**Product**
A talking astronaut figure for children from three years up. It tells stories, plays songs and answers speech over the home's Wi-Fi, so that a child can use it without a screen or an adult.

**Use**
- The child carries it by the top with a finger or two, and stands it on a shelf or floor.
- Five controls on the front: talk, play or pause, next, back, and call home. They must be told apart by touch.
- Its eyes glow when it is on. The face has no slit where dirt or a fingernail gets in.
- Dry indoor rooms only.

**Targets**
- 60,000 a year.
- At most 140 mm wide, 120 mm deep and 220 mm high; at most 350 g.
- 6 hours of stories on one charge at 1.2 W; 3.7 W at full volume with the radio sending.
- Full charge within 6 hours, standing up, and playing if wanted.
- No louder than 80 dB(A) at 500 mm.
- Stays upright on a 10 degree slope, whichever way it faces.

**Rough handling**
- Any part a child can grip takes a 90 N pull and a 0.34 N m twist.
- Controls and underside take a 70 N push.
- Falls from a table: take 300 g as the shock on everything inside.
- The battery can be reached only with a tool.
- EN 71-1 and EN IEC 62115 apply.

**Must fit**
- The micro-USB cable that we pack with all our toys: 5 V, plug body 12 x 8 mm.
- Our final assembly line, which does no soldering.

**Shop and suppliers**
We are a toy maker with our own tool room and lines; between us and our suppliers we can stamp, print, sew, cast, machine, blow, mould plastics and rubber, cut sheet goods and populate circuit boards.

## Design

**What the brief asks of the structure**

Nothing here is driven by a motor. The hard cases come from the child: 90 N on anything that can be gripped, 70 N from a thumb, and a fall. At 300 g a 36 g battery cell pushes with 0.036 x 300 x 9.81 = 106 N, so the cell needs a proper seat.

Energy sets the cell. Six hours at 1.2 W is 7.2 Wh. A lithium-polymer cell of 3.7 V and 2,000 mAh holds 7.4 Wh, which gives 6.2 h; 1,800 mAh would give 5.6 h. The cell measures 52 x 34 x 10 mm and is the bulkiest thing in the body.

**Where the figure splits**

A left and right split would run the seam through the visor's seat and the key openings. I split head and torso front to back at y = 0, so face and chest stay whole. Posts, seats and tubes then draw along one direction.

Snap hooks would save screws, but a child can prise them and the cell must stay behind a tool. Four sunk 2.6 x 8 thread-forming screws close each pair of shells, over a stepped lip 1.5 mm high. The lip has no water seal, since the toy lives in dry rooms.

**Who gets the torso and who gets the head**

The cell goes into the torso, centred 38 mm above the floor. At head height, about 115 mm, it would raise the centre of mass of a 310 g figure by 36 x 77 / 310 = 9 mm.

The 40 mm speaker can't join it. Behind the cell box 21.6 mm are left to the wall. Speaker, gasket, cloth and clamp strap need 17 + 2 + 0.3 + 8.8 = 28.1 mm. It goes into the back of the head, behind a grille of 61 holes.

A charging port in the underside would make the figure lie down to charge. It sits in the back, in a bay of 30 x 10 mm that takes the 12 x 8 mm plug body. Slide switch and charge lamp share the bay. The port board's two screws lie above and below the socket and take the plug's push.

**A head that can't be twisted off**

The torso ends in a neck tube of 40 mm diameter, with a flange of 47 mm inside the head. The head halves close round the tube under the flange. Two keys, 3 mm wide, stop rotation: 0.34 N m at a radius of 21.7 mm is 7.8 N on each. One screw through a lug on the neck takes out the play.

**Things a child will pull**

Ring, ears and arms are trapped in the seams, so a pull works against the shells.

- Carry ring: firm TPU, which gives when the figure lands on its head. Its two sides, 5.4 mm thick, see 90 / 45.8 = 2 MPa.
- Ears: a tab between the head halves, with two pegs of 3.2 x 1.6 mm through it. The pegs shear at 90 / 10.2 = 9 MPa.
- Arms: two tabs each, round the torso's screw tubes. The worst pull is outward on the hand, near z 37: it puts 90 x 26 / 20 = 117 N on the lower tab, or 117 / 9.1 = 13 MPa beside its hole.

Cement on one shell only stops buzzing and leaves the seam free to open. Ears and arms each serve both sides when turned half round, so each needs one mould.

**A face without slits**

A lens pushed into slots would leave a gap. A clear visor masked from behind would add painting and etching to 60,000 pieces a year. I mould the dark polycarbonate visor over a translucent polycarbonate lens, and the two fuse. The visor is 84 x 72 mm and 1.8 mm thick, staked by four pegs. Behind it two light wells keep the eyes apart, with three LEDs in each.

To drop into its seat the visor needs 0.15 mm of play round its edge, too narrow for a fingernail but not for fine dust. An alkoxy-curing silicone, which doesn't attack polycarbonate, fills this joint flush, at the cost of one more step on the line. The forehead boss is a mere ornament and stays closed, since a blind hole in it, 2.7 mm wide, would hold dirt.

**Five keys, one stack**

Each key presses a 6 x 6 mm tactile switch on the main board through a silicone mat, which also holds the key out. The key moves 0.3 mm to the plunger, about 0.2 mm in the rubber and 0.25 mm in the switch. It clicks near 0.75 mm. At 1.2 mm its flange meets a screwed frame, which leads a 70 N push into the shell and spares the switch. Click force is estimated at 2.2 N. Raised symbols, 0.3 mm high, are meant to tell the keys apart, and a lug on each fits only its own opening.

**Cell box and feet**

Two like trays hold the cell on foam on all six sides. A fall on its face gives 106 / (48 x 30) = 0.07 MPa. An end has one pad of 24 x 8 mm, of which 6 mm lies over a notch in the wall: 106 / (18 x 8) = 0.7 MPa, the weakest case.

The feet are one moulding that cups the torso, closed by a sole plate. The sole bears on four bosses and, round its edge, on eleven gussets in each foot.

**Materials and moulds**

At 60,000 a year the shells and small hard parts are injection moulded, in ABS except where named. That asks for even walls, 1.9 mm in head and torso and mostly 1.8 mm elsewhere, ribs of 1.2 mm, cored posts and 0.6 degrees of draft. Only the torso halves, ears and arms need side pins or slides. Key mat and microphone boot are silicone, pressed in moulds. Foam, cloth and light film are die cut.

Speaker, microphone, cell, switches, radio module, connectors, charge lamp, sole pads and 32 screws are bought.

**Boards and leads**

There are three boards: main behind the keys, eye behind the visor, port at the back. The radio module's antenna overhangs the main board by 6 mm. Five leads end in keyed plugs. Only the five-wire head lead passes the neck, held by a clip. Two leads cross a seam, each with a loop that lets the open halves lie side by side.

On the cable, the load runs from the 5 V input and the cell only charges. At 500 mA that takes 4 h plus the taper, about 5 h.

**Assembly and service**

1. Build the face, the back of the head and the chest as separate groups. Once the visor is staked, fill its joint with silicone and wipe it flush.
2. Screw the port board into the rear torso, plug in the cell, box it, and hang the arms on the tubes.
3. Plug in the chest and close the torso.
4. Screw on the face, lay in ears and ring, plug in the speaker and close the head.
5. Add feet, sole and pads.

Changing the cell means removing sole, feet and the back screws of head and torso, 14 in all, then three more for the box. I accept that in exchange for having no hatch.

**Check against the brief**

- Volume: met; moulds and die cutting suit 60,000 a year.
- Size: met, 126 x 102 x 200 mm.
- Mass: met by estimate. I budgeted 270 g; the pieces add up to about 310 g.
- Running time: 6.2 h by calculation, to be tested. The margin is 3 %, so an aged cell will fall short. Must the 6 hours hold for an aged cell too? That is a question for the buyer, since a larger cell needs a bigger box and, at 500 mA, a longer charge.
- 3.7 W at full volume: to be tested. So is the radio's supply at peaks of 1.4 A from a nearly empty cell.
- Charging: about 5 h, to be tested. Standing up: met. Playing meanwhile: to be tested; it takes 0.8 A from the 5 V supply, and 1.3 A at full volume with the radio sending. A plain USB port of 0.5 A won't do, so I have to ask the buyer which supply families will use.
- Packed cable: met.
- Loudness: to be tested; the firmware has to hold the limit.
- Slope: met. The pads reach at least 22 mm sideways, which allows a centre of mass 22 / tan 10° = 125 mm high; even the head's widest line is at 116 mm. Backward they reach 35 mm, and the speaker moves the centre of mass back by only about 27 x 37 / 310 = 3 mm.
- Pull and twist: low stresses in the cases worked above. The pull on head and feet, and the twist of ring, ears, arms and feet, must still be worked out before release. All to be tested.
- 70 N push: the frame is estimated at 25 MPa; to be tested. For the underside I still owe the sum for the sole between its bosses.
- Falls: to be tested, first on the cell's ends.
- Battery behind a tool, glowing eyes: met, with 17 screws before the cell and three LEDs behind each eye.
- Five controls told apart by touch: to be tested with children of three.
- Face without slits: met. Round the eyes the two plastics fuse, the visor's joint is filled flush, and the forehead boss has no hole. Whether the silicone stays in through falls and picking fingers is to be tested.
- Carrying by the top: met, with an opening 25 mm wide and 22 mm high.
- No soldering on the final line: met; speaker, microphone and cell are bought with their leads soldered on.
- Wi-Fi and speech, EN 71-1 and EN IEC 62115: to be tested.

I won't release the model below for tooling until the strength sums still owed are done, a new cell has run the boards and speaker through 6 hours of stories, and the buyer has answered the question about the aged cell. The last two settle the size of the box, which the model has for 2,000 mAh only.

design.py (build123d, millimetres) builds the pieces and their assembly, and ends with product, the parts list, where each made piece names the folder of its shop programs. Its other words: bodies: what moves as one, the first standing still; joins: how the copies of a body hold; joints: a tree, each at 0 in the pose drawn; holds_by: the pair that keeps a setting, or hand, or load; stops: copies that meet at the end of a range; followers: pushed along until they touch; cables: drawn only; order: each copy with the way it comes from, and how far; show: about six seconds of the product at work; bends: pressed aside as the other moves; limbs: a latch, tab or flap that bends as part of its piece; yearly: how many are made in a year; spec: the ratings, loads, sizes and flows of such a product. Part 1 of 2:

FILE: design.py
"""Astronaut story companion robot: a rigid, talking figure in moulded ABS.

The shells of head and torso part at y = 0. Each is modelled as a half that faces -y, at its
height above the floor; the rear halves are turned half round in the assembly.
"""
import functools
import math

from build123d import *


# ---- Mouldings in general
SHELL_WALL, WALL = 1.9, 1.8  # of head and torso, and of the smaller pieces
RIB, ROOT = 1.2, 0.5  # ribs, and the fillet at the root of a rib or post
DRAFT = 0.6  # degrees, on posts, ribs and hidden seats
LEAN = math.tan(math.radians(DRAFT))
GAP = 0.15  # between mouldings that nest
LIP_HIGH, LIP_PLAY = 1.5, 0.1  # stepped seam between front and rear shells
LEAD_IN, WIDE_LEAD_IN = 0.3, 0.5  # on pins and pilots, and on lips, tubes and seats

# Thread-forming screws: diameter, length, pilot, clearance hole, boss
SHELL_D, SHELL_L, SHELL_PILOT, SHELL_CLEAR, SHELL_BOSS = 2.6, 8, 2.1, 2.9, 5.5
SMALL_D, SMALL_L, SMALL_PILOT, SMALL_CLEAR, SMALL_BOSS = 2, 6, 1.6, 2.2, 4.4
EYE_SCREW_L = 8  # passes through board and baffle
TUBE_D, TUBE_BORE = 8, 5.5  # tubes that sink the shell screws
PILOT_DEEP = 7
PIN_D, PIN_HOLE, PIN_POST, PIN_PROUD = 1.8, 2, 3, 1  # two pins locate each board

# ---- Head: a body of revolution (radius, height of the widest line, rise, drop, fullness below)
HEAD = (57.6, 116, 52, 45, 2.5)
NECK_Z, NECK_R = 74.8, 20
NECK_FLANGE, NECK_KEY = 3.5, 3
CROWN_Z = 167
COLLAR_Z = CROWN_Z + 0.1
HEAD_SCREWS = [(x, z) for z in (144, 100) for x in (-26, 26)]
HEAD_POST, HEAD_POST_BORE = 6.5, 4
NECK_SCREW, NECK_LUG_W = (0, 91), 16  # a screw through a lug on the neck holds the head still
NECK_LUG_Y, NECK_LUG_TOP = -NECK_R - GAP, NECK_SCREW[1] + HEAD_POST / 2 + 1

# Face, visor and eyes
FACE_Y, FACE_Z, FACE_TILT, FACE_EDGE = -36.8, 122.4, 11, 2
FACE = Plane((0, FACE_Y, FACE_Z), x_dir=(1, 0, 0), z_dir=(0, -math.cos(math.radians(FACE_TILT)), math.sin(math.radians(FACE_TILT))))
VISOR_W, VISOR_H, VISOR_R, VISOR_CROWN, VISOR_T = 84, 72, 400, 1.7, 1.8
VISOR_CENTRE = FACE.origin - FACE.z_dir * (VISOR_R - VISOR_CROWN)
VISOR_PEGS = [(-34, 137), (34, 137), (-16, 93), (16, 93)]
PEG_D, STAKE_D, STAKE_H, STAKE_PAD = 2.4, 4.2, 1, 5.2
EYE_PITCH, EYE_Z, EYE_R, EYE_LINE, EYE_SWEEP, EYE_DOT = 35.6, 125.8, 7.8, 1.5, 138, 3.7
EYES = [(-EYE_PITCH / 2, EYE_Z), (EYE_PITCH / 2, EYE_Z)]
EYE_WELL, LENS_BACK, DIFFUSER_T = 22, 2.3, 0.25
WELL_RIM = FACE.offset(-LENS_BACK - 2 * GAP - DIFFUSER_T)  # the light wells end clear of the lens
FACE_WINDOW, FACE_WINDOW_Z = (40, 14), 103  # lightens the wall behind the visor
EYE_BOARD_Y, EYE_BOARD = -23, (74, 24)
EYE_SCREWS = [(-33.5, EYE_Z), (33.5, EYE_Z)]
EYE_PINS = [(x, z - 7) for x, z in EYE_SCREWS]
SOCKET_WINDOW = (12, 5)  # in the baffle, for the pins of a socket

# Forehead boss, an ornament that holds no camera: ovals (y, width, bottom, top), cut by a face that looks down
BROW = [(-6, 27, 147, 166.5), (-18, 25, 148, 166.3), (-29, 22.4, 149, 165.7), (-36, 19.4, 150.5, 164.2), (-41, 14, 153, 161.6)]
BROW_Y, BROW_Z, BROW_TILT, BROW_EDGE, BROW_BLEND = -31.7, 151.5, 41, 1.8, 2.5
BROW_FACE = Plane((0, BROW_Y, BROW_Z), x_dir=(1, 0, 0), z_dir=(0, -math.cos(math.radians(BROW_TILT)), -math.sin(math.radians(BROW_TILT))))

# Ears and carry ring
EAR_X, EAR_Z, EAR_R, EAR_RIM, EAR_HIGH, EAR_EDGE = 53.6, 114.3, 21.4, 1.2, 9.2, 2
TAB_T = 1.4  # tabs of ears and arms, at their tips
EAR_SLOT, ARM_SLOT = 1.8, 1.9  # 0.1 a side, which ABS cement fills
EAR_TAB_W, EAR_TAB_L, EAR_PEG, EAR_PEG_PITCH = 22, 9, (3.2, 1.6), 11
RING_Z, RING_R, RING_D = 182, 15.3, 5.4
COLLAR_D, COLLAR_RIM, COLLAR_HIGH = 22, 1, 5
STEM, STEM_FLANGE, STEM_FLANGE_T = (12, 5), (18, 11), 2.5

# Speaker, in the back of the head
SPEAKER_D, SPEAKER_H, MAGNET_D, SPEAKER_Z, SPEAKER_LEDGE = 40, 17, 22, 114, 50
GRILLE_HOLE, GRILLE_PITCH, GRILLE_RINGS = 1.5, 3.5, 4
CLOTH_T, GASKET_BORE = 0.3, 34
FOAM_T, FOAM_SET = 3, 2  # soft PU foam, free and fitted: 33 % squeeze, 23 to 43 % over the tolerances
SPEAKER_Y = SPEAKER_LEDGE - CLOTH_T - FOAM_SET
STRAP_SPAN, STRAP_W, STRAP_PAD, STRAP_LEG, STRAP_FOOT, STRAP_SINK = 61, 7.6, 20, 7, 1.5, 4.3
STRAP_RIB, STRAP_RIB_H = 1.4, 7  # 17 MPa when a fall throws the speaker on the strap at 300 g
STRAP_ROOT = STRAP_RIB / 2  # between the bridge and its ribs
STRAP_CUP, STRAP_LEG_D = 2.5, 6.9  # the legs end in cups, which find the posts before the gasket is squeezed
WIRE_D, WIRE_PITCH = 1.1, 1.2  # 26 AWG
HEAD_WIRE_D, HEAD_WIRE_PITCH = 1.3, 1.4  # 26 AWG, UL1007, which fills the deep clip in the neck
CLIP_L, CLIP_H, CLIP_SLOT = 8, 4, 1  # a slot between two ribs pinches the wires of a lead

# ---- Torso: a body of revolution, like the head
TORSO = (41.7, 39, 51, 36, 2.6)
TORSO_FLOOR = 15
TORSO_ROOT = 1  # inside, where the wall meets floor and shoulder
SEAT_DRAFT = 1.5  # degrees, inside the arms' seats, where the shell shrinks onto the core
TORSO_LIP_Z = 19  # below this, inside the feet, the halves only butt
FLOOR_WINDOW, FLOOR_CORNER = (48, 54), 20  # lightens the floor, and airs the torso through the feet
TORSO_SCREWS = [(-24, 63), (24, 63), (-32, 43), (32, 43)]
TORSO_MEET = 12  # the rear tubes reach this far into the front shell
TIE_HIGH = 5  # fills the gap between a lower tube and the side wall
NECK_CLIP_X, NECK_CLIP_Y, NECK_CLIP_ROOT, NECK_CLIP_L = -13, -2, -15, 3  # holds the head's lead in the neck, off the seam
HIP_X, HIP_Y, HIP_Z = 29, 3.2, 9  # lugs for the screws of the feet

# Arms: the seat on the torso (x, z), and ovals of the sleeve (z, outer x, half width)
ARM_SEAT = [(42.6, 27), (41.2, 32), (39.1, 42), (36.9, 54), (32.8, 66), (30.4, 74), (29.6, 78)]
SLEEVE = [(40, 54, 14.6), (47, 53.6, 14.8), (54, 51.3, 14.7), (60, 47.9, 14.2), (65, 43.8, 13.2), (69, 39.2, 11.2), (72, 35, 8), (74, 31.6, 4.5)]
CUFF_X, CUFF_Z, CUFF_TILT, CUFF_EDGE = 38, 42.9, 8, 0.7
CUFF = Plane((CUFF_X, 0, CUFF_Z), x_dir=(math.cos(math.radians(CUFF_TILT)), 0, math.sin(math.radians(CUFF_TILT))), z_dir=(-math.sin(math.radians(CUFF_TILT)), 0, math.cos(math.radians(CUFF_TILT))))
HAND_R, HAND_L, HAND_ROUND = 14.2, 11.6, 8.5
ARM_TAB_W = 15

# Key pad
KEY_Z, PAD_D, PAD_HIGH, KEY_HIGH = 50.5, 31.6, 1, 1.8
KEY_CENTRE_R, KEY_INNER_R, KEY_OUTER_R, KEY_SPOKE, KEY_PLAY = 5.1, 6.8, 13.6, 2, 0.25
KEY_PITCH = (KEY_INNER_R + KEY_OUTER_R) / 2
KEYS = {"Talk": None, "Next": 0, "Chat": 90, "Back": 180, "Play": 270}  # where each lies on the pad
SYMBOL_HIGH, SYMBOL_LINE = 0.3, 0.5
KEY_WELL_Y, KEY_WELL_D = -32.5, 30.6
KEY_TOP, KEY_WALL, KEY_FLANGE, KEY_FLANGE_T, KEY_STEM, KEY_CROSS, KEY_LUG = 1.4, 1.1, 0.8, 1, 5, 3.2, 1.2
SWITCH_TRAVEL, SWITCH_H, SWITCH_W, SWITCH_BODY_H, PLUNGER_D = 0.25, 5, 6, 3.6, 3.5  # 6 x 6 x 5 tactile switch, 1.6 N
KEY_LUG_TURN = {"Talk": 45, "Next": -24, "Chat": -8, "Back": 8, "Play": 24}  # from the key's middle: no key fits another's opening
# A silicone mat has a hood over each switch. The pad on its roof is 0.45 too high for its room, and holds the key out with 0.3 N.
# A key clicks at 2.2 N, after 0.3 of play over the plunger, 0.2 in the pad and the switch's 0.25. The frame stops it at 1.2:
# with 0.4 of tolerance either way every key clicks, none stays pressed, and no switch is crushed.
KEY_FREE, KEY_PRELOAD, KEY_TRAVEL = 0.3, 0.45, 1.2
MAT_T, MAT_ARMS, MAT_MIDDLE, MAT_FOOT, MAT_SQUEEZE = 0.8, (31, 10.4), 17, (4, 1), 0.3
HOOD_W, HOOD_WALL, HOOD_ROOF, BUFFER_D, BUFFER_T = SWITCH_W + 1.8, 0.6, 0.8, 4, 2
FRAME_STOP_Y, FRAME_Y = KEY_WELL_Y + KEY_FLANGE_T + KEY_TRAVEL, -27.9
FRAME_W, FRAME_PITCH, FRAME_WINDOW, FRAME_SPOKE = 33, 24.6, HOOD_W + 2 * GAP, 2.4
FRAME_SCREWS = [(u * FRAME_PITCH / 2, KEY_Z + v * FRAME_PITCH / 2) for v in (-1, 1) for u in (-1, 1)]

# Microphone
MIC_Z, MIC_HOLE = 27.3, 1.2
MIC_D, MIC_H, MIC_SEAT_Y, MIC_FUNNEL, MIC_FUNNEL_DEEP = 6, 2.7, -37.6, 4, 2
BOOT_D, BOOT_BORE, BOOT_H, BOOT_FLOOR = 8.2, 5.7, 4.6, 1.2

# Cell, size 103450: 52 long with its protection board, and 34.5 wide at most
# It lies in a box of two like trays, on foam on all six sides, which leaves it 1 mm to swell. A fall of 300 g throws it with 106 N:
# 0.07 MPa on a face, 0.4 on a long edge, 0.7 on an end; 15 to 30 MPa in the trays' walls and ears.
CELL, CELL_Y, CELL_Z = (52, 34, 10), 10, 38
CELL_PAD, CELL_PAD_CORNER = (48, 30), 2
EDGE_PAD, EDGE_PAD_CORNER, EDGE_PAD_T, EDGE_PAD_SET = (24, 8), 1, 2, 1.4  # free and fitted: 30 % squeeze
TRAY_ROOM, TRAY_DEEP = (CELL[0] + 2 * EDGE_PAD_SET, CELL[1] + 2 * EDGE_PAD_SET), CELL[2] / 2 + FOAM_SET
TRAY_WALL, TRAY_EAR_D, TRAY_EAR_T, TRAY_NOTCH_W, TRAY_CLIP_H = 1.2, 6.6, 1.4, 6, 5.5
TRAY_ROOT = TRAY_WALL / 2  # between floor and walls
TRAY_LEAD_WAY, TRAY_LEAD_Z = (0.8, 4.4), 14.6
CELL_SCREWS = [(-32.5, 28), (32.5, 28), (0, 61.5)]

# Boards
BOARD_T = 1.2
MAIN_Y, MAIN_Z = -23.6, 45  # the face that carries the key switches, and the board's middle
MAIN_EDGE = [(25, -20), (25, 10), (20.5, 16), (13, 20)]
MAIN_SCREWS = [(-18, 58), (18, 58), (-21, 29), (21, 29)]
HOOD_Y = MAIN_Y - SWITCH_H - KEY_FREE - KEY_PRELOAD  # the underside of the key mat's roofs, unloaded
MAIN_PINS = [(-22.5, 38), (22.5, 38)]
MODULE, MODULE_ANTENNA = (18, 25.5, 3.1), 6  # ESP32-S3-WROOM-1; its antenna overhangs the board
MODULE_AT = (0, MAIN_EDGE[-1][1] + MODULE_ANTENNA - MODULE[1] / 2)

# Socket, slider and lamp lie in a bay in the back, so that the figure stands while it charges
PORT_Z, PORT_BAY, PORT_BAY_Y, PORT_BAY_WALL = 38, (30, 10), 37.8, 1.5  # takes the body of a micro-USB plug, 12 x 8
SLIDER_X, USB_X, LAMP_X, SLIDER_TRAVEL = -10.5, 0, 10, 2
SLIDER_BODY, SLIDER_KNOB, LAMP_D = (8.6, 3.7, 3.5), (1.5, 1.5, 4), 3
USB_SHELL, USB_FLARE, USB_H = (7.5, 2.45), (8, 2.9), 5  # micro-USB B, upright
PORT_PLAY = 0.4  # a side, round socket, lamp and knob: 0.1 on the pins, 0.1 in the moulding and 0.15 of float in the solder
PORT_Y, PORT_BOARD = PORT_BAY_Y - 0.2 - USB_H, (40, 24)
PORT_SCREWS = [(USB_X, PORT_Z - 8), (USB_X, PORT_Z + 8)]  # on both sides of the socket, where they take the plug's push
PORT_PINS = [(-17, PORT_Z + 9), (17, PORT_Z + 9)]

# Wire connectors (pitch, length beyond the end pins, width, height, mated height)
JST = {"PH": (2, 1.95, 4.5, 6, 8), "ZH": (1.5, 1.5, 3.5, 4.5, 5.9)}
PLUG_GRIP = 0.05
# Sockets on the boards: board, series, ways, middle, turn
SOCKETS = {
    "main power": ("main", "PH", 4, (8, -15.5), 180),
    "main microphone": ("main", "ZH", 2, (-11, -16), 0),
    "main head": ("main", "PH", 5, (20.5, 2), 90),
    "eye head": ("eye", "PH", 5, (0, -7), 0),
    "eye speaker": ("eye", "PH", 2, (0, 7), 0),
    "port power": ("port", "PH", 4, (9.3, 8), 0),
    "port cell": ("port", "PH", 3, (-9.3, 8), 0),
}

# ---- Feet: ovals of one foot (z, inner x, outer x, toe, heel), and of the room in it
FOOT = [(0.8, -6.4, 41, -43, 39.8), (2.8, -7.5, 42, -44.2, 40.8), (6, -8, 42.5, -44.8, 41.3), (11, -7.5, 41.8, -44.1, 40.7), (16, -5.5, 39.4, -42.1, 38.8), (20, -1.8, 34.3, -39, 35.5), (23.5, 4, 26, -34, 30)]
FOOT_ROOM = [(-1, -5.5, 40.1, -42.1, 38.9), (5, -5.3, 39.9, -41.9, 38.7), (10, -5, 39.5, -41.6, 38.3), (14.5, -4, 38.2, -40.7, 37.3), (18.3, -0.8, 33.5, -38, 34.5), (21.5, 5, 25.5, -33, 29)]
FOOT_WIDEST_Y, FOOT_FULL, FOOT_BLEND = -8, 2.3, 2.5
SOLE_Z, FOOT_WIDEST_Z = FOOT[0][0], FOOT[2][0]
SOLE_SCREWS = [(x, y) for y in (-19, 19) for x in (-20, 20)]
SOLE_SINK, SOLE_WELL_WALL = 2.7, 1.5
SOLE_PADS, SOLE_PAD_D, SOLE_PAD_T = [(-22, -33), (22, -33), (-19, 32.5), (19, 32.5)], 8, 1.5
HIP_WELL, CUP_WINDOWS = 9, [(43, 25), (24, 56)]  # the windows lighten the cup
GUSSETS, GUSSET_REACH, GUSSET_SPAN = 11, 3.5, (0.15, 0.8)  # round each foot, 14 apart, over this part of its outline


# ---- Construction geometry

ON_FLOOR = (Align.CENTER, Align.CENTER, Align.MIN)


def at_y(y):
    """The plane across the figure at y: sketches on it are in x and z, and extrude toward the front."""
    return Plane.XZ.offset(-y)


def post(x, z, tip, root, d):
    """A round post or hole along y, d across at its tip and growing by the draft toward its root."""
    way = math.copysign(1, root - tip)
    return Solid.make_cone(d / 2, d / 2 + abs(root - tip) * LEAN, abs(root - tip), Plane((x, tip, z), x_dir=(0, 0, 1), z_dir=(0, way, 0)))


def nosed(x, z, tip, root, d, lead_in):
    """A post with a lead-in at its tip."""
    with BuildPart() as pin:
        add(post(x, z, tip, root, d))
        chamfer(pin.edges().filter_by(GeomType.CIRCLE).sort_by(SortBy.RADIUS)[0], lead_in)
    return pin.part


def board_pins(places, seat, through):
    """Posts that end at y = seat, each with a pin that passes through what lies on it"""
    return [post(x, z, seat, -45, PIN_POST) + nosed(x, z, seat + through + PIN_PROUD, seat - 1, PIN_D - 0.05, LEAD_IN) for x, z in places]


def upright(x, y, tip, root, d):
    """The same along z."""
    return Solid.make_cone(d / 2, d / 2 + abs(root - tip) * LEAN, abs(root - tip), Plane((x, y, tip), z_dir=(0, 0, math.copysign(1, root - tip))))


def blade(x, z, tip, root, wide, high):
    """A rib along y, wide x high at its tip and growing by the draft toward its root in front."""
    grow = (tip - root) * LEAN
    corner = Plane((x - wide / 2 - grow, root, z - high / 2 - grow))
    return Solid.make_wedge(wide + 2 * grow, tip - root, high + 2 * grow, grow, grow, wide + grow, high + grow, corner)


def wire_clip(x, z, tip, root, long):
    """Two ribs along y, with a slot between them that wires pass along z"""
    with BuildPart() as clip:
        add([blade(x + side * (CLIP_SLOT / 2 + (tip - root) * LEAN + RIB / 2), z, tip, root, RIB, long) for side in (-1, 1)])
        chamfer(clip.edges().filter_by(Axis.Z).group_by(Axis.Y)[-1].sort_by(Axis.X)[1:3], LEAD_IN)
    return clip.part


def pilot(mouth, way, d, deep):
    """The cored hole for a thread-forming screw, with its lead-in."""
    with BuildPart() as hole:
        with BuildSketch(Plane.XZ):
            Polygon((0, 0), (d / 2 + LEAD_IN, 0), (d / 2, LEAD_IN), (d / 2 - deep * LEAN, deep), (0, deep), align=None)
        revolve()
    return Plane(mouth, z_dir=way) * hole.part


def egg(sizes, inset):
    """Half the outline of head or torso, in x and z, that far under the skin."""
    radius, widest, rise, drop, full = sizes
    points = []
    for degrees in range(-80, 81, 10):
        high, n = (rise, 2) if degrees >= 0 else (-drop, full)
        c, s = math.cos(math.radians(degrees)), abs(math.sin(math.radians(degrees)))
        reach = (c**n + s**n) ** (-1 / n)
        normal = Vector(c ** (n - 1) / radius, s ** (n - 1) / high).normalized()
        points.append(Vector(radius * reach * c, widest + high * reach * s) - normal * inset)
    with BuildSketch() as outline:
        with BuildLine():
            Spline(*points)
            Polyline(points[-1], (0, points[-1].Y), (0, points[0].Y), points[0])
        make_face()
    return outline.sketch


def level(z, way):
    """A level face of a half shell at z that looks up (way 1) or down (-1), with its draft"""
    return Plane((0, 0, z), z_dir=(0, -LEAN, way))


def seam_face(half):
    """The face of a half body that lies on the parting."""
    return half.faces().filter_by(Plane.XZ).sort_by(SortBy.AREA)[-1]


def seam_lip(body):
    """The inner half of the wall, standing beyond the parting, with a lead-in."""
    with BuildPart() as lip:
        extrude(seam_face(body(SHELL_WALL / 2 + LIP_PLAY / 2)), LIP_HIGH, dir=(0, 1, 0))
        chamfer(lip.faces().sort_by(Axis.Y)[-1].edges(), WIDE_LEAD_IN)
        extrude(seam_face(body(SHELL_WALL)), LIP_HIGH, dir=(0, 1, 0), mode=Mode.SUBTRACT)
    return lip.part


def seam_step(body):
    """The room that takes the lip."""
    return Solid.extrude(seam_face(body(SHELL_WALL / 2 - LIP_PLAY / 2)), (0, -LIP_HIGH - LIP_PLAY, 0))


def screw_sinks(places, tip):
    """Sinks for the shell screws, from the outside down to the floor of each tube."""
    return [post(x, z, tip - WALL, -60, TUBE_BORE) for x, z in places]


# ---- Head

@functools.cache
def head_body(inset):
    """The half of the head that faces -y, that far under the skin, with the flats that the ears sit on."""
    with BuildPart() as body:
        with BuildSketch(Plane.XZ):
            add(egg(HEAD, inset))
        revolve(axis=-Axis.Z, revolution_arc=180)
        split(bisect_by=level(NECK_Z + LIP_PLAY + inset, -1), keep=Keep.BOTTOM)
        split(bisect_by=level(CROWN_Z - inset, 1), keep=Keep.BOTTOM)
        for side in (-1, 1):
            split(bisect_by=Plane((side * (EAR_X - inset), 0, 0), z_dir=(side, -LEAN, 0)), keep=Keep.BOTTOM)
    return body.part


@functools.cache
def visor_ball(depth):
    """The sphere that lies that far behind the visor's front."""
    return Solid.make_sphere(VISOR_R - depth, Plane(VISOR_CENTRE, x_dir=(0, 1, 0)))


def ball_y(x, z, depth):
    return VISOR_CENTRE.Y - math.sqrt((VISOR_R - depth) ** 2 - x**2 - (z - VISOR_CENTRE.Z) ** 2)


def stake_y(x, z):
    """The flat behind the visor's seat on which a peg is staked."""
    return round(ball_y(x, z, VISOR_T + WALL) + 0.9, 1)


@functools.cache
def brow_body(inset):
    """The forehead boss, that far under the skin."""
    with BuildPart() as brow:
        for y, wide, low, high in BROW:
            with BuildSketch(at_y(y + inset * (y == BROW[-1][0]))):
                with Locations((0, (low + high) / 2)):
                    Ellipse((high - low) / 2 - inset, wide / 2 - inset, rotation=-90)
        loft()
        split(bisect_by=BROW_FACE.offset(-inset), keep=Keep.BOTTOM)
    return brow.part


def visor_outline(grow):
    """The visor seen from the front: an oval, notched round the forehead boss."""
    _, wide, low, high = BROW[2]
    with BuildSketch() as notch:
        with Locations((0, (low + high) / 2)):
            Ellipse(wide / 2 + 2 * GAP - grow, (high - low) / 2 + 2 * GAP - grow)
        split(bisect_by=Plane((0, BROW_Z - 2 * GAP + grow, 0), z_dir=(0, 1, 0)))
    with BuildSketch() as outline:
        with Locations((0, FACE_Z)):
            Ellipse(VISOR_H / 2 + grow, VISOR_W / 2 + grow, rotation=90)
        add(notch.sketch, mode=Mode.SUBTRACT)
    return outline.sketch


def head_notches():
    """The ways through the head's seam: neck with its key, ring stem and ear tabs."""
    with BuildPart() as ways:
        with Locations((0, 0, NECK_Z + 1)):
            Cylinder(NECK_R + GAP, 6)
            Box(NECK_KEY + 2 * GAP, 2 * (NECK_R + NECK_FLANGE + GAP), 6)
        with Locations((0, 0, CROWN_Z - 1)):
            Box(STEM[0] + 2 * GAP, STEM[1] + 2 * GAP, 6)
        for side in (-1, 1):
            with Locations((side * (EAR_X - 1), 1.5 - EAR_SLOT / 2, EAR_Z)):
                Box(4, 3, EAR_TAB_W + 4 * GAP)
    return ways.part


def head_post_cores(grow=0):
    """The screw posts of the front head are cored from behind the visor."""
    return [post(x, z, -PILOT_DEEP - 1.5 + grow, -50, HEAD_POST_BORE + 2 * grow) for x, z in HEAD_SCREWS] + [
        post(*NECK_SCREW, NECK_LUG_Y - PILOT_DEEP - 1.5 + grow, -50, HEAD_POST_BORE + 2 * grow)]


EAR_PEGS = [(side * (EAR_X - SHELL_WALL - 1 - EAR_PEG[0] / 2), EAR_Z + up * EAR_PEG_PITCH / 2) for side in (-1, 1) for up in (-1, 1)]


def make_front_head():
    with BuildPart() as pegs:
        add([blade(x, z, 2.5, -EAR_SLOT / 2 - 1, EAR_PEG[0], EAR_PEG[1]) for x, z in EAR_PEGS])
        chamfer(pegs.edges().group_by(Axis.Y)[-1], WIDE_LEAD_IN)
    with BuildPart() as works:
        add([post(x, z, 0, -45, HEAD_POST) for x, z in HEAD_SCREWS])
        add(post(*NECK_SCREW, NECK_LUG_Y, -45, HEAD_POST))
        add(board_pins(EYE_PINS, EYE_BOARD_Y - RIB, RIB + BOARD_T))
        add([post(x, z, EYE_BOARD_Y - RIB, -40, SMALL_BOSS) for x, z in EYE_SCREWS])
        add([post(x, z, stake_y(x, z), -45, STAKE_PAD) for x, z in VISOR_PEGS])
        for x, z in EAR_PEGS:  # ribs on the ear flats end in pegs that pass through the ears' tabs
            add(blade(x + math.copysign(1.5, x), z, -EAR_SLOT / 2, -35, EAR_PEG[0] + 3, RIB + 0.4))
        add(pegs.part)
        add(head_body(WALL / 2) + Solid.extrude(seam_face(head_body(WALL / 2)), (0, 5, 0)), mode=Mode.INTERSECT)
        add(visor_ball(VISOR_T + WALL / 2), mode=Mode.INTERSECT)
    with BuildPart() as room:
        add(head_body(SHELL_WALL))
        add(visor_ball(VISOR_T + WALL), mode=Mode.INTERSECT)
        add(brow_body(SHELL_WALL))
    with BuildPart() as brow:
        add(brow_body(0))
        fillet(brow.faces().filter_by(BROW_FACE)[0].edges(), BROW_EDGE)
    with BuildPart() as seat:
        with BuildSketch(at_y(-20)):
            add(visor_outline(GAP))
        extrude(amount=30)
        add(visor_ball(VISOR_T), mode=Mode.SUBTRACT)
    with BuildPart() as head:
        add(head_body(0))
        split(bisect_by=FACE, keep=Keep.BOTTOM)
        fillet(head.faces().filter_by(FACE)[0].edges(), FACE_EDGE)
        add(brow.part)
        fillet(head.edges(Select.NEW), BROW_BLEND)
        add(seat.part, mode=Mode.SUBTRACT)
        add(room.part, mode=Mode.SUBTRACT)
        add(seam_lip(head_body))
        add(works.part)
        fillet(head.edges(Select.NEW), ROOT)
        add(head_notches(), mode=Mode.SUBTRACT)
        with BuildSketch(at_y(-25)):  # window for the eyes, holes for the visor's pegs
            with Locations((0, EYE_Z)):
                SlotCenterToCenter(EYE_PITCH, EYE_WELL + 0.8)
            with Locations((0, FACE_WINDOW_Z)):
                SlotOverall(*FACE_WINDOW)
            with Locations(*VISOR_PEGS):
                Circle(PEG_D / 2 + 0.12)
        extrude(amount=20, mode=Mode.SUBTRACT)
        add(head_post_cores(), mode=Mode.SUBTRACT)
        add([pilot((x, 0, z), (0, -1, 0), SHELL_PILOT, PILOT_DEEP) for x, z in HEAD_SCREWS], mode=Mode.SUBTRACT)
        add(pilot((NECK_SCREW[0], NECK_LUG_Y, NECK_SCREW[1]), (0, -1, 0), SHELL_PILOT, PILOT_DEEP), mode=Mode.SUBTRACT)
        add([pilot((x, EYE_BOARD_Y - RIB, z), (0, -1, 0), SMALL_PILOT, 8.3) for x, z in EYE_SCREWS], mode=Mode.SUBTRACT)
    return head.part


SPEAKER_SCREWS = [(side * STRAP_SPAN / 2, SPEAKER_Z) for side in (-1, 1)]
SPEAKER_BOSS_Y = SPEAKER_Y - SPEAKER_H + STRAP_LEG


def make_rear_head():
    with BuildPart() as works:
        add([post(x, z, 0, -55, TUBE_D) for x, z in HEAD_SCREWS])
        add([post(x, z, -SPEAKER_BOSS_Y, -55, SMALL_BOSS) for x, z in SPEAKER_SCREWS])
        add(post(0, SPEAKER_Z, 5 - SPEAKER_LEDGE, -60, SPEAKER_D + 0.4 + 2 * RIB))
        add(post(0, SPEAKER_Z, -60, -40, SPEAKER_D + 0.1), mode=Mode.SUBTRACT)
        chamfer(works.edges(Select.LAST).filter_by(GeomType.CIRCLE).sort_by(Axis.Y)[-1], WIDE_LEAD_IN)
        add(post(0, SPEAKER_Z, -SPEAKER_LEDGE, -60, GASKET_BORE + 1 + 2 * RIB))  # the ledge for cloth and gasket
        add(post(0, SPEAKER_Z, -60, -40, GASKET_BORE + 0.8), mode=Mode.SUBTRACT)
        add(head_body(WALL / 2), mode=Mode.INTERSECT)
    with BuildPart() as head:
        add(head_body(0))
        add(head_body(SHELL_WALL), mode=Mode.SUBTRACT)
        add(seam_step(head_body), mode=Mode.SUBTRACT)
        add(works.part)
        fillet(head.edges(Select.NEW), ROOT)
        add(head_notches(), mode=Mode.SUBTRACT)
        add(screw_sinks(HEAD_SCREWS, 0), mode=Mode.SUBTRACT)
        with BuildSketch(at_y(0)):
            with Locations(*HEAD_SCREWS):
                Circle(SHELL_CLEAR / 2)
        extrude(amount=2 * WALL, mode=Mode.SUBTRACT)
        with BuildSketch(at_y(-SPEAKER_LEDGE)):  # grille
            with Locations((0, SPEAKER_Z)):
                Circle(GRILLE_HOLE / 2)
                for ring in range(1, GRILLE_RINGS + 1):
                    with PolarLocations(ring * GRILLE_PITCH, 6 * ring, start_angle=90):
                        Circle(GRILLE_HOLE / 2)
        extrude(amount=10, mode=Mode.SUBTRACT)
        add([pilot((x, -SPEAKER_BOSS_Y, z), (0, -1, 0), SMALL_PILOT, 8.3) for x, z in SPEAKER_SCREWS], mode=Mode.SUBTRACT)
    return head.part


def eye_marks():
    """Both eyes, as ribs that run forward through the visor: an arc above, an arc below and a dot."""
    with BuildSketch() as eye:
        for middle in (90, 270):
            with BuildLine(mode=Mode.PRIVATE) as line:
                CenterArc((0, 0), EYE_R, middle - EYE_SWEEP / 2, EYE_SWEEP)
            SlotArc(line.wire(), EYE_LINE + 0.1)
        Circle(EYE_DOT / 2 + 0.05)
    with BuildPart() as marks:
        with BuildSketch(at_y(-32)):
            with Locations(*EYES):
                add(eye.sketch)
        extrude(amount=10, taper=DRAFT)
    return marks.part


def make_visor(staked=True):
    with BuildPart() as pegs:
        for x, z in VISOR_PEGS:
            tail = 0 if staked else STAKE_H * (STAKE_D / (PEG_D - 0.03)) ** 2
            if not staked:
                add(nosed(x, z, stake_y(x, z) + tail, -48, PEG_D - 2 * tail * LEAN, LEAD_IN))
            else:
                add(post(x, z, stake_y(x, z), -48, PEG_D))
                with BuildSketch(at_y(stake_y(x, z))):
                    with Locations((x, z)):
                        Circle(STAKE_D / 2)
                extrude(amount=-STAKE_H)
        add(visor_ball(VISOR_T / 2), mode=Mode.INTERSECT)
    with BuildPart() as visor:
        with BuildSketch(at_y(-20)):
            add(visor_outline(0))
        extrude(amount=30)
        add(eye_marks(), mode=Mode.SUBTRACT)
        add(visor_ball(0), mode=Mode.INTERSECT)
        add(visor_ball(VISOR_T), mode=Mode.SUBTRACT)
        add(pegs.part)
    return visor.part


def make_eye_lens():
    with BuildPart() as marks:
        add(eye_marks())
        add(visor_ball(0), mode=Mode.INTERSECT)
    with BuildPart() as lens:
        with BuildSketch(at_y(-20)):
            with Locations((0, EYE_Z)):
                SlotCenterToCenter(EYE_PITCH, EYE_WELL)
        extrude(amount=30)
        add(visor_ball(VISOR_T), mode=Mode.INTERSECT)
        add(marks.part)
        split(bisect_by=FACE.offset(-LENS_BACK))
    return lens.part


def make_diffuser():
    with BuildPart() as film:
        with BuildSketch():
            Circle(EYE_WELL / 2)
        extrude(amount=DIFFUSER_T)
    return film.part


def make_eye_baffle():
    with BuildPart() as baffle:
        with BuildSketch(at_y(EYE_BOARD_Y)):
            with Locations((0, EYE_Z)):
                RectangleRounded(*EYE_BOARD, 3)
            with Locations(*EYE_SCREWS):
                Circle(SMALL_CLEAR / 2, mode=Mode.SUBTRACT)
            with Locations(*EYE_PINS):
                Circle(PIN_HOLE / 2, mode=Mode.SUBTRACT)
            with Locations(*[(-x, EYE_Z + y) for board, _, _, (x, y), _ in SOCKETS.values() if board == "eye"]):
                RectangleRounded(*SOCKET_WINDOW, 1, mode=Mode.SUBTRACT)
        extrude(amount=RIB)
        add([post(x, z, -38, EYE_BOARD_Y, EYE_WELL - 0.2) for x, z in EYES])
        fillet(baffle.edges(Select.NEW), ROOT)
        add([post(x, z, -38, EYE_BOARD_Y, EYE_WELL - 0.2 - 2 * RIB) for x, z in EYES], mode=Mode.SUBTRACT)
        split(bisect_by=WELL_RIM, keep=Keep.BOTTOM)
    return baffle.part


def ear_body(inset):
    """The ear's dome on z = 0, that far under the skin."""
    sag = EAR_HIGH - EAR_RIM
    ball = (EAR_R**2 + sag**2) / (2 * sag)
    rim = EAR_R - inset
    shoulder = EAR_HIGH - ball + math.sqrt((ball - inset) ** 2 - rim**2)
    with BuildPart() as dome:
        with BuildSketch(Plane.XZ) as section:
            with BuildLine():
                Polyline((0, EAR_HIGH - inset), (0, 0), (rim, 0), (rim, shoulder))
                RadiusArc((rim, shoulder), (0, EAR_HIGH - inset), inset - ball)
            make_face()
            if not inset:
                fillet(section.vertices().group_by(Axis.X)[-1].sort_by(Axis.Y)[-1], EAR_EDGE)
        revolve()
    return dome.part


def ear_windows(reach):
    """The windows in the ear's tab, from just behind it to y = reach."""
    with BuildPart() as windows:
        with BuildSketch(at_y(-EAR_SLOT)):
            with Locations(*[(z - EAR_Z, x - EAR_X) for x, z in EAR_PEGS if x > 0]):
                Rectangle(EAR_PEG[1] + 2 * GAP, EAR_PEG[0] + 2 * GAP)
        extrude(amount=-reach - EAR_SLOT)
    return windows.part


def make_ear():
    with BuildPart() as tab:
        with BuildSketch(Plane.XY.offset(EAR_HIGH)):
            grow = 2 * (EAR_HIGH + EAR_TAB_L) * LEAN
            Rectangle(EAR_TAB_W + grow, TAB_T + grow)
        extrude(amount=-EAR_HIGH - EAR_TAB_L, taper=DRAFT)
        chamfer(tab.edges().group_by(Axis.Z)[0].filter_by(Axis.Y), 1.5)
        add(ear_body(WALL / 2) + Solid.make_cylinder(EAR_R - WALL, EAR_TAB_L, Plane.YX), mode=Mode.INTERSECT)
        add(ear_windows(EAR_SLOT), mode=Mode.SUBTRACT)
    with BuildPart() as ear:
        add(ear_body(0))
        add(ear_body(WALL), mode=Mode.SUBTRACT)
        add(tab.part)
    return ear.part


def make_carry_ring():
    """Its origin is the middle of the collar's underside."""
    neck = SHELL_WALL + 0.2
    with BuildPart() as ring:
        with Locations((0, 0, RING_Z - COLLAR_Z)):
            Torus(RING_R, RING_D / 2, rotation=(90, 0, -90))
        split(bisect_by=Plane.XY.offset(COLLAR_RIM / 2))
        with BuildSketch(Plane.XZ):
            with BuildLine():
                Polyline((0, COLLAR_HIGH), (0, 0), (COLLAR_D / 2, 0), (COLLAR_D / 2, COLLAR_RIM))
                TangentArc((0, COLLAR_HIGH), (COLLAR_D / 2, COLLAR_RIM), tangent=(1, 0))
            make_face()
        revolve()
        with BuildSketch():  # the stem keys it in the crown
            RectangleRounded(*STEM, 1)
        extrude(amount=-neck)
        with BuildSketch(Plane.XY.offset(-neck)):
            RectangleRounded(*STEM_FLANGE, 2)
        extrude(amount=-STEM_FLANGE_T)
    return ring.part


STRAP_ENDS = [(side * STRAP_SPAN / 2, 0) for side in (-1, 1)]


def strap_sinks(grow=0):
    return [upright(x, y, STRAP_FOOT - STRAP_LEG - grow, WALL + STRAP_ROOT, STRAP_SINK + 2 * grow) for x, y in STRAP_ENDS]


def make_clamp_strap():
    """A bridge on two hollow legs, which holds the speaker by its magnet"""
    with BuildPart() as strap:
        with BuildSketch():
            SlotCenterToCenter(STRAP_SPAN, STRAP_W)
            Circle(STRAP_PAD / 2)
        extrude(amount=WALL)
        with BuildSketch(Plane.XY.offset(WALL)):
            with GridLocations(0, STRAP_W - STRAP_RIB, 1, 2):
                Rectangle(STRAP_SPAN, STRAP_RIB)
        extrude(amount=STRAP_RIB_H, taper=DRAFT)
        roots = strap.edges().filter_by(Axis.X).filter_by_position(Axis.Z, WALL - GAP, WALL + GAP)
        fillet(roots.filter_by_position(Axis.Y, STRAP_ROOT - STRAP_W / 2, STRAP_W / 2 - STRAP_ROOT), STRAP_ROOT)
        with BuildSketch(Plane.XY.offset(WALL)):  # the wire clip
            with Locations((0, -STRAP_W / 2 - CLIP_SLOT - STRAP_RIB / 2)):
                Rectangle(CLIP_L, STRAP_RIB)
        extrude(amount=CLIP_H, taper=DRAFT)
        add([upright(x, y, -STRAP_LEG - STRAP_CUP, 0, STRAP_LEG_D) for x, y in STRAP_ENDS])
        add([upright(x, y, -STRAP_LEG, -STRAP_LEG - STRAP_CUP, SMALL_BOSS + 2 * GAP) for x, y in STRAP_ENDS], mode=Mode.SUBTRACT)
        chamfer(strap.edges(Select.LAST).filter_by(GeomType.CIRCLE).group_by(Axis.Z)[0], LEAD_IN)
        add(strap_sinks(), mode=Mode.SUBTRACT)
        with BuildSketch():
            with Locations(*STRAP_ENDS):
                Circle(SMALL_CLEAR / 2)
        extrude(amount=-STRAP_LEG, mode=Mode.SUBTRACT)
    return strap.part


def make_speaker_gasket():
    with BuildPart() as gasket:
        with BuildSketch():
            Circle(SPEAKER_D / 2)
            Circle(GASKET_BORE / 2, mode=Mode.SUBTRACT)
        extrude(amount=FOAM_T)
    return gasket.part


def make_dust_cloth():
    with BuildPart() as cloth:
        with BuildSketch():
            Circle(SPEAKER_D / 2)
        extrude(amount=CLOTH_T)
    return cloth.part


# ---- Torso, arms and keys

def beyond_seat(inset, y):
    """The face across the figure at y that lies outside the arm's seat, moved in by inset."""
    seat = [(x - inset, z) for x, z in ARM_SEAT]
    with BuildSketch(at_y(y)) as side:
        with BuildLine():
            Spline(*seat)
            Polyline(seat[-1], (80, seat[-1][1]), (80, seat[0][1]), seat[0])
        make_face()
    return side.sketch.face()


@functools.cache
def torso_egg(inset):
    """The whole round torso, that far under the skin."""
    with BuildPart() as body:
        with BuildSketch(Plane.YZ):
            add(egg(TORSO, inset))
        revolve()
    return body.part


@functools.cache
def torso_body(inset):
    """The half of the torso that faces -y, that far under the skin, with the seats of the arms."""
    inside = inset == SHELL_WALL
    lean = math.tan(math.radians(SEAT_DRAFT)) if inside else LEAN
    with BuildPart() as seats:
        extrude(beyond_seat(inset * 1.04 - lean, 1), 30, dir=(-lean, -1, 0))
        mirror(about=Plane.YZ)
    with BuildPart() as body:
        with BuildSketch(Plane.XZ):
            add(egg(TORSO, inset))
        revolve(axis=-Axis.Z, revolution_arc=180)
        split(bisect_by=level(TORSO_FLOOR + inset, -1), keep=Keep.BOTTOM)
        split(bisect_by=level(NECK_Z - inset, 1), keep=Keep.BOTTOM)
        if inside:
            fillet(body.edges() - seam_face(body.part).edges(), TORSO_ROOT)
        add(seats.part, mode=Mode.SUBTRACT)
    return body.part


NECK_FLANGE_Z = NECK_Z + SHELL_WALL + 2 * GAP
NECK_TOP = NECK_FLANGE_Z + WALL + 0.2


def torso_notches():
    """The ways through the torso's seam: the neck's bore, the floor's opening and the arms' tabs."""
    with BuildPart() as ways:
        with Locations((0, 0, NECK_Z + 2)):
            Cylinder(NECK_R - WALL, 12)
        with BuildSketch(Plane.XY.offset(TORSO_FLOOR - 2)):
            RectangleRounded(*FLOOR_WINDOW, FLOOR_CORNER)
        extrude(amount=6)
        for x, z in TORSO_SCREWS:
            with Locations((x + math.copysign(10, x), 1.5 - ARM_SLOT / 2, z)):
                Box(16, 3, ARM_TAB_W + 5 * GAP)
    return ways.part


def hip_pilot():
    return pilot((-HIP_X, -HIP_Y, HIP_Z), (0, 0, 1), SHELL_PILOT, PILOT_DEEP)


@functools.cache
def torso_shell():
    """What both halves of the torso share: the wall, half the flanged neck with its key, and a lug for the feet."""
    with BuildPart() as flange:
        with Locations((0, 0, NECK_Z)):
            Cylinder(NECK_R + NECK_FLANGE, 6, align=ON_FLOOR)
        split(bisect_by=level(NECK_FLANGE_Z, -1), keep=Keep.BOTTOM)
    with BuildPart() as neck:
        with BuildSketch(Plane.XY.offset(NECK_Z - 1)):
            Circle(NECK_R)
            with Locations((0, -NECK_R)):
                RectangleRounded(NECK_KEY, 2 * NECK_FLANGE - 0.6, 1)
        extrude(amount=6)
        add(flange.part)
        split(bisect_by=level(NECK_TOP, 1), keep=Keep.BOTTOM)
        split(bisect_by=Plane.XZ)
    with BuildPart() as shell:
        add(torso_body(0))
        add(torso_body(SHELL_WALL), mode=Mode.SUBTRACT)
        add(neck.part)
        with BuildSketch(Plane.XY.offset(HIP_Z)):
            with Locations((-HIP_X, -HIP_Y)):
                Circle(SHELL_BOSS / 2)
            with Locations((-HIP_X, 0)):
                Trapezoid(SHELL_BOSS + 4 * HIP_Y * LEAN, HIP_Y, 90 - 2 * DRAFT, rotation=180, align=(Align.CENTER, Align.MIN))
        extrude(amount=TORSO_FLOOR + 1 - HIP_Z)
        add(hip_pilot(), mode=Mode.SUBTRACT)
    return shell.part


def key_outline(name, inset):
    """A key's opening in the pad, that much smaller, about the pad's centre."""
    with BuildSketch() as outline:
        if KEYS[name] is None:
            Circle(KEY_CENTRE_R - inset)
        else:
            Circle(KEY_OUTER_R - inset)
            Circle(KEY_INNER_R + inset, mode=Mode.SUBTRACT)
            with Locations(Rot(Z=KEYS[name] - 45) * Pos(KEY_SPOKE / 2 + inset, KEY_SPOKE / 2 + inset)):
                Rectangle(20, 20, align=Align.MIN, mode=Mode.INTERSECT)
            fillet(outline.vertices(), max(0.9 - inset, 0.3))
    return outline.sketch


def key_prism(name, inset, back):
    """The outline drawn forward from y = back, narrowing by the draft."""
    length = 14
    with BuildPart() as prism:
        with BuildSketch(at_y(back)):
            with Locations((0, KEY_Z)):
                add(key_outline(name, inset))
        extrude(amount=length, taper=DRAFT)
    return prism.part


def key_at(name):
    """The middle of a key, in x and z."""
    reach, angle = (0, 0) if KEYS[name] is None else (KEY_PITCH, math.radians(KEYS[name]))
    return round(reach * math.cos(angle), 6), round(KEY_Z + reach * math.sin(angle), 6)


def switch_turn(name):
    """How far the switch under a key is turned on the board."""
    return 90 * (KEYS[name] in (0, 180))


def key_lug(name, play):
    """Keeps the round key upright, and each of the others out of its neighbours' openings"""
    radius = KEY_CENTRE_R if KEYS[name] is None else KEY_OUTER_R
    with BuildPart() as lug:
        with BuildSketch(at_y(KEY_WELL_Y)):
            with Locations(Pos(0, KEY_Z) * Rot(Z=(KEYS[name] or 0) + KEY_LUG_TURN[name]) * Pos(radius - KEY_PLAY + play, 0)):
                Rectangle(2 * KEY_FLANGE - 0.2, KEY_LUG + 2 * play)
        extrude(amount=2.5 + play)
    return lug.part


def neck_lug():
    """Stands on the neck's flange, inside the head"""
    with BuildPart() as lug:
        with BuildSketch(at_y(NECK_LUG_Y)) as outline:
            with Locations((NECK_SCREW[0], NECK_TOP - 1)):
                Rectangle(NECK_LUG_W, NECK_LUG_TOP + 1 - NECK_TOP, align=(Align.CENTER, Align.MIN))
            fillet(outline.vertices().group_by(Axis.Y)[-1], 5)
            with Locations(NECK_SCREW):
                Circle(SHELL_CLEAR / 2, mode=Mode.SUBTRACT)
        extrude(amount=-WALL)
    return lug.part


def make_front_torso():
    with BuildPart() as pad:
        add(post(0, KEY_Z, -45, -30, PAD_D - 0.2))
        add(torso_egg(-PAD_HIGH), mode=Mode.INTERSECT)
        fillet(pad.faces().filter_by(GeomType.REVOLUTION).edges(), 0.8 * PAD_HIGH)
        add(torso_egg(WALL / 2), mode=Mode.SUBTRACT)
    with BuildPart() as works:
        add(post(0, KEY_Z, KEY_WELL_Y, -45, KEY_WELL_D))
        add([post(x, z, FRAME_Y, -45, SMALL_BOSS) for x, z in FRAME_SCREWS])
        add([post(x, z, MAIN_Y, -45, SMALL_BOSS) for x, z in MAIN_SCREWS])
        add(board_pins(MAIN_PINS, MAIN_Y, BOARD_T))
        add([post(x, z, -TORSO_MEET, -45, SHELL_BOSS) for x, z in TORSO_SCREWS])
        add(post(0, MIC_Z, MIC_SEAT_Y + BOOT_H, -45, BOOT_D + 2))
        add(torso_egg(WALL / 4), mode=Mode.INTERSECT)
    with BuildPart() as torso:
        add(torso_shell())
        add(split(seam_lip(torso_body), Plane.XY.offset(TORSO_LIP_Z + 2 * GAP), mode=Mode.PRIVATE))
        add(pad.part)
        add(works.part)
        fillet(torso.edges(Select.NEW).filter_by(lambda edge: edge.is_closed), ROOT)
        add(torso_notches(), mode=Mode.SUBTRACT)
        add(neck_lug())
        add(wire_clip(NECK_CLIP_X, NECK_Z + 1, NECK_CLIP_Y, NECK_CLIP_ROOT, NECK_CLIP_L) & Solid.make_cylinder(NECK_R - WALL / 2, NECK_TOP))
        add([key_prism(name, 0, KEY_WELL_Y) for name in KEYS], mode=Mode.SUBTRACT)
        add([key_lug(name, KEY_PLAY) for name in KEYS], mode=Mode.SUBTRACT)
        add(post(0, MIC_Z, MIC_SEAT_Y, -30, BOOT_D - 0.25), mode=Mode.SUBTRACT)
        with BuildSketch(at_y(MIC_SEAT_Y)):
            with Locations((0, MIC_Z)):
                Circle(MIC_HOLE / 2)
        extrude(amount=6, mode=Mode.SUBTRACT)
        with Locations(at_y(MIC_SEAT_Y) * Pos(0, MIC_Z)):
            Cone(MIC_FUNNEL / 2, MIC_HOLE / 2, MIC_FUNNEL_DEEP, align=ON_FLOOR, mode=Mode.SUBTRACT)
        add([pilot((x, FRAME_Y, z), (0, -1, 0), SMALL_PILOT, 4.8 if z > KEY_Z else 9.5) for x, z in FRAME_SCREWS], mode=Mode.SUBTRACT)
        add([pilot((x, MAIN_Y, z), (0, -1, 0), SMALL_PILOT, 8) for x, z in MAIN_SCREWS], mode=Mode.SUBTRACT)
        add([pilot((x, -TORSO_MEET, z), (0, -1, 0), SHELL_PILOT, 11.5 if z > KEY_Z else 10) for x, z in TORSO_SCREWS], mode=Mode.SUBTRACT)
    return torso.part


def port_bay(grow=0):
    """The bay in the back, that much larger and deeper."""
    with BuildPart() as bay:
        with BuildSketch(at_y(grow - PORT_BAY_Y)):
            with Locations((0, PORT_Z)):
                RectangleRounded(PORT_BAY[0] + 2 * grow, PORT_BAY[1] + 2 * grow, 2 + grow)
        extrude(amount=10, taper=-2 * DRAFT)
    return bay.part


def port_windows():
    """The ways for socket, knob and lamp through the bay's floor, each with a lead-in on the inside."""
    inside, play = at_y(PORT_BAY_WALL - PORT_BAY_Y), 2 * PORT_PLAY
    with BuildSketch() as windows:
        with Locations((-USB_X, PORT_Z)):
            RectangleRounded(USB_FLARE[0] + play, USB_FLARE[1] + play, 0.8)
        with Locations((-SLIDER_X, PORT_Z)):
            RectangleRounded(SLIDER_KNOB[0] + SLIDER_TRAVEL + play, SLIDER_KNOB[1] + play, 0.5)
        with Locations((-LAMP_X, PORT_Z)):
            Circle(LAMP_D / 2 + PORT_PLAY)
    with BuildPart() as ways:
        with BuildSketch(inside):
            add(windows.sketch)
        extrude(amount=PORT_BAY_WALL)
        with BuildSketch(inside.offset(WIDE_LEAD_IN)):
            add(windows.sketch)
        extrude(amount=-2 * WIDE_LEAD_IN, taper=-45)
    return ways.part

def make_rear_torso():
    ears = -CELL_Y - TRAY_EAR_T
    with BuildPart() as works:
        add([post(x, z, ears, -45, SHELL_BOSS) for x, z in CELL_SCREWS])
        add([post(x, z, -PORT_Y, -45, SMALL_BOSS) for x, z in PORT_SCREWS])
        add(board_pins(PORT_PINS, -PORT_Y, BOARD_T))
        add([nosed(x, z, TORSO_MEET, -45, TUBE_D, WIDE_LEAD_IN) for x, z in TORSO_SCREWS])
        for x, z in TORSO_SCREWS:  # ties each tube to the side wall
            add(blade(x + math.copysign(TUBE_D, x), z, -ARM_SLOT / 2 - 1, -45, 1.5 * TUBE_D, RIB if z > KEY_Z else TIE_HIGH))
        add(torso_body(WALL / 2) + Solid.extrude(seam_face(torso_body(WALL / 2)), (0, TORSO_MEET + 1, 0)), mode=Mode.INTERSECT)
    with BuildPart() as torso:
        add(torso_shell())
        add(seam_step(torso_body).split(Plane.XY.offset(TORSO_LIP_Z)), mode=Mode.SUBTRACT)
        add(torso_notches(), mode=Mode.SUBTRACT)
        add(works.part)
        fillet(torso.edges(Select.NEW).filter_by(lambda edge: edge.is_closed), ROOT)
        add(port_bay(PORT_BAY_WALL) & torso_body(WALL / 3))
        add(port_bay(), mode=Mode.SUBTRACT)
        add(port_windows(), mode=Mode.SUBTRACT)
        add(screw_sinks(TORSO_SCREWS, TORSO_MEET), mode=Mode.SUBTRACT)
        with BuildSketch(at_y(TORSO_MEET)):
            with Locations(*TORSO_SCREWS):
                Circle(SHELL_CLEAR / 2)
        extrude(amount=2 * WALL, mode=Mode.SUBTRACT)
        add([pilot((x, ears, z), (0, -1, 0), SHELL_PILOT, 21 if z > CELL_Z else 9) for x, z in CELL_SCREWS], mode=Mode.SUBTRACT)
        add([pilot((x, -PORT_Y, z), (0, -1, 0), SMALL_PILOT, 6.5) for x, z in PORT_SCREWS], mode=Mode.SUBTRACT)
    return torso.part


def tray_room(grow=0):
    """The hollow of a cell tray, that much larger and deeper. Its corners grow with it, so the wall runs evenly round them."""
    with BuildPart() as room:
        with BuildSketch(at_y(TRAY_DEEP + grow)):
            RectangleRounded(TRAY_ROOM[0] + 2 * grow, TRAY_ROOM[1] + 2 * grow, 1 + grow)
        extrude(amount=TRAY_DEEP + grow, taper=-DRAFT)
        fillet(room.edges().group_by(Axis.Y)[-1], TRAY_ROOT + grow)
    return room.part


def tray_lead_ways():
    """A notch in the rim at either end: two trays leave a way for the cell's lead."""
    with BuildPart() as ways:
        with BuildSketch(at_y(0)):
            with Locations((0, TRAY_LEAD_Z)):
                Rectangle(TRAY_ROOM[0] + 4 * TRAY_WALL, TRAY_LEAD_WAY[1])
        extrude(amount=-TRAY_LEAD_WAY[0])
    return ways.part


def make_cell_tray():
    """Half of the cell's box, open to the front about the cell's middle. Its notches slide on the torso's lower tubes"""
    back = TRAY_DEEP + TRAY_WALL
    with BuildPart() as tray:
        add(tray_room(TRAY_WALL))
        with BuildSketch(at_y(0)):
            for x, z in CELL_SCREWS:
                with Locations(Pos(x, z - CELL_Z) * Rot(Z=180 * (x > 0) if x else -90)):
                    Circle(TRAY_EAR_D / 2)
                    Rectangle(TRAY_EAR_D, TRAY_EAR_D, align=(Align.MIN, Align.CENTER))
                    Circle(SHELL_CLEAR / 2, mode=Mode.SUBTRACT)
        extrude(amount=-TRAY_EAR_T)
        fillet(tray.edges(Select.NEW).filter_by_position(Axis.Y, TRAY_EAR_T - GAP, TRAY_EAR_T + GAP), ROOT)
        add(tray_room(), mode=Mode.SUBTRACT)
        chamfer(tray.edges(Select.LAST).group_by(Axis.Y)[0], LEAD_IN)
        add(wire_clip(0, 0, back + TRAY_CLIP_H, back, CLIP_L))
        with BuildSketch(at_y(0)):
            with Locations(*[(x, z - CELL_Z) for x, z in TORSO_SCREWS if z < KEY_Z]):
                Rectangle(TUBE_D + 2, TRAY_NOTCH_W)
        extrude(amount=-back, mode=Mode.SUBTRACT)
        add(tray_lead_ways(), mode=Mode.SUBTRACT)
    return tray.part


def seat_x(z):
    (x0, z0), (x1, z1) = next(pair for pair in zip(ARM_SEAT, ARM_SEAT[1:]) if pair[1][1] >= z)
    return x0 + (x1 - x0) * (z - z0) / (z1 - z0)


@functools.cache
def arm_body(inset):
    """Sleeve and hand, that far under the skin. Their widest line lies behind the seat, which gives them draft."""
    with BuildPart() as sleeve:
        for z, outer, half in SLEEVE:
            lower = inset * ((z - SLEEVE[0][0]) / (SLEEVE[-1][0] - SLEEVE[0][0])) ** 2 * 0.8
            middle = seat_x(z) - 2
            with BuildSketch(Plane.XY.offset(z - lower)):
                with Locations((middle, 0)):
                    Ellipse(outer - middle - inset * (1 - lower / max(inset, 1) / 2), half + 0.1 - inset, rotation=180)
        loft()
        split(bisect_by=CUFF.offset(inset))
        if not inset:
            fillet(sleeve.faces().filter_by(CUFF)[0].edges(), CUFF_EDGE)
    with BuildPart() as arm:
        with BuildSketch(Plane(CUFF.origin, x_dir=-CUFF.x_dir, z_dir=(0, 1, 0))) as hand:
            with Locations((0, WALL + 1)):
                Rectangle(HAND_R - inset, HAND_L + WALL + 1 - inset, align=(Align.MIN, Align.MAX))
            fillet(hand.vertices().group_by(Axis.X)[-1].sort_by(Axis.Y)[0], HAND_ROUND - inset)
        revolve(axis=Axis(CUFF.origin, CUFF.z_dir))
        add(sleeve.part)
    return arm.part


ARM_TABS = [(x, z) for x, z in TORSO_SCREWS if x > 0]


def arm_eyes(reach):
    """The holes in the arm's tabs, through which the torso's screw tubes pass."""
    return [Solid.make_cylinder(TUBE_D / 2 + 0.25, reach + ARM_SLOT, Plane((x, -ARM_SLOT, z), z_dir=(0, 1, 0))) for x, z in ARM_TABS]


def make_arm():
    outside = Solid.extrude(beyond_seat(-GAP, 25), (0, -50, 0))
    with BuildPart() as tabs:
        for x, z in ARM_TABS:
            tip, root = x - ARM_TAB_W / 2, 55
            grow = 2 * (root - tip) * LEAN
            with BuildSketch(Plane.YZ.offset(root)):
                with Locations((0, z)):
                    Rectangle(TAB_T + grow, ARM_TAB_W + grow)
            extrude(amount=tip - root, taper=DRAFT)
            chamfer(tabs.edges(Select.LAST).group_by(Axis.X)[0].filter_by(Axis.Y), 3)
        add(outside - arm_body(WALL / 2), mode=Mode.SUBTRACT)
        add(arm_eyes(ARM_SLOT), mode=Mode.SUBTRACT)
    with BuildPart() as arm:
        add(arm_body(0))
        add(arm_body(WALL), mode=Mode.SUBTRACT)
        add(outside, mode=Mode.INTERSECT)
        add(tabs.part)
        fillet(arm.edges(Select.NEW), ROOT)
    return arm.part


def key_symbol(name):
    """The relief on a key, about the key's middle."""
    line = SYMBOL_LINE
    with BuildSketch() as symbol:
        if name == "Talk":  # a microphone in its cradle
            with Locations((0, 0.7)):
                SlotOverall(4.6, 2.6, rotation=90)
                SlotOverall(4.6 - 2 * line, 2.6 - 2 * line, rotation=90, mode=Mode.SUBTRACT)
            with BuildLine(mode=Mode.PRIVATE) as cradle:
                CenterArc((0, -0.4), 2.1, 180, 180)
            SlotArc(cradle.wire(), line)
        elif name == "Chat":  # two speech bubbles
            for x, z, r in ((-1, 0.4, 1.7), (1.3, -0.5, 1.4)):
                with Locations((x, z)):
                    Circle(r)
                    with PolarLocations(r, 1, start_angle=270 + 30 * x):  # its tail
                        RegularPolygon(0.7, 3)
                    Circle(r - line, mode=Mode.SUBTRACT)
        else:  # an arrow against a bar, or against the two bars of pause
            way, bars = -1 if name == "Back" else 1, (1.45, 2.45) if name == "Play" else (1.45,)
            shift = (bars[0] - bars[-1]) / 2
            with Locations((shift - 0.7 * way, 0)):
                RegularPolygon(2.2, 3, rotation=90 - 90 * way)
                RegularPolygon(2.2 - 2 * line, 3, rotation=90 - 90 * way, mode=Mode.SUBTRACT)
            with Locations(*[(shift + x * way, 0) for x in bars]):
                Rectangle(line, 4)
    return symbol.sketch


def key_cap(name):
    back = KEY_WELL_Y + KEY_FLANGE_T
    with BuildPart() as relief:
        with BuildSketch(at_y(-35)):
            with Locations(key_at(name)):
                add(key_symbol(name))
        extrude(amount=12)
        add(torso_egg(-KEY_HIGH - SYMBOL_HIGH), mode=Mode.INTERSECT)
    with BuildPart() as stem:  # a cross that bears on the mat's pad
        wide, high = (KEY_STEM, KEY_CROSS) if KEYS[name] in (0, 180) else (KEY_CROSS, KEY_STEM)
        add([blade(*key_at(name), MAIN_Y - SWITCH_H - BUFFER_T - KEY_FREE, -46, *sizes) for sizes in ((wide, KEY_WALL), (KEY_WALL, high))])
    with BuildPart() as hollow:
        add(key_prism(name, KEY_PLAY + KEY_WALL, back))
        add(torso_egg(KEY_TOP - KEY_HIGH), mode=Mode.INTERSECT)
        add(stem.part, mode=Mode.SUBTRACT)
    with BuildPart() as key:
        add(key_prism(name, KEY_PLAY, KEY_WELL_Y))
        add(torso_egg(-KEY_HIGH), mode=Mode.INTERSECT)
        fillet(key.faces().filter_by(GeomType.REVOLUTION).edges(), 0.4)
        add(relief.part)
        with BuildSketch(at_y(back)):  # the flange keeps the key in
            with Locations((0, KEY_Z)):
                add(key_outline(name, KEY_PLAY - KEY_FLANGE))
        extrude(amount=KEY_FLANGE_T)
        add(key_lug(name, 0))
        add(hollow.part, mode=Mode.SUBTRACT)
        add(split(stem.part, at_y(back), Keep.BOTTOM, mode=Mode.PRIVATE))
    return key.part


def make_talk_key():
    return key_cap("Talk")


def make_next_key():
    return key_cap("Next")


def make_chat_key():
    return key_cap("Chat")


def make_back_key():
    return key_cap("Back")


def make_play_key():
    return key_cap("Play")
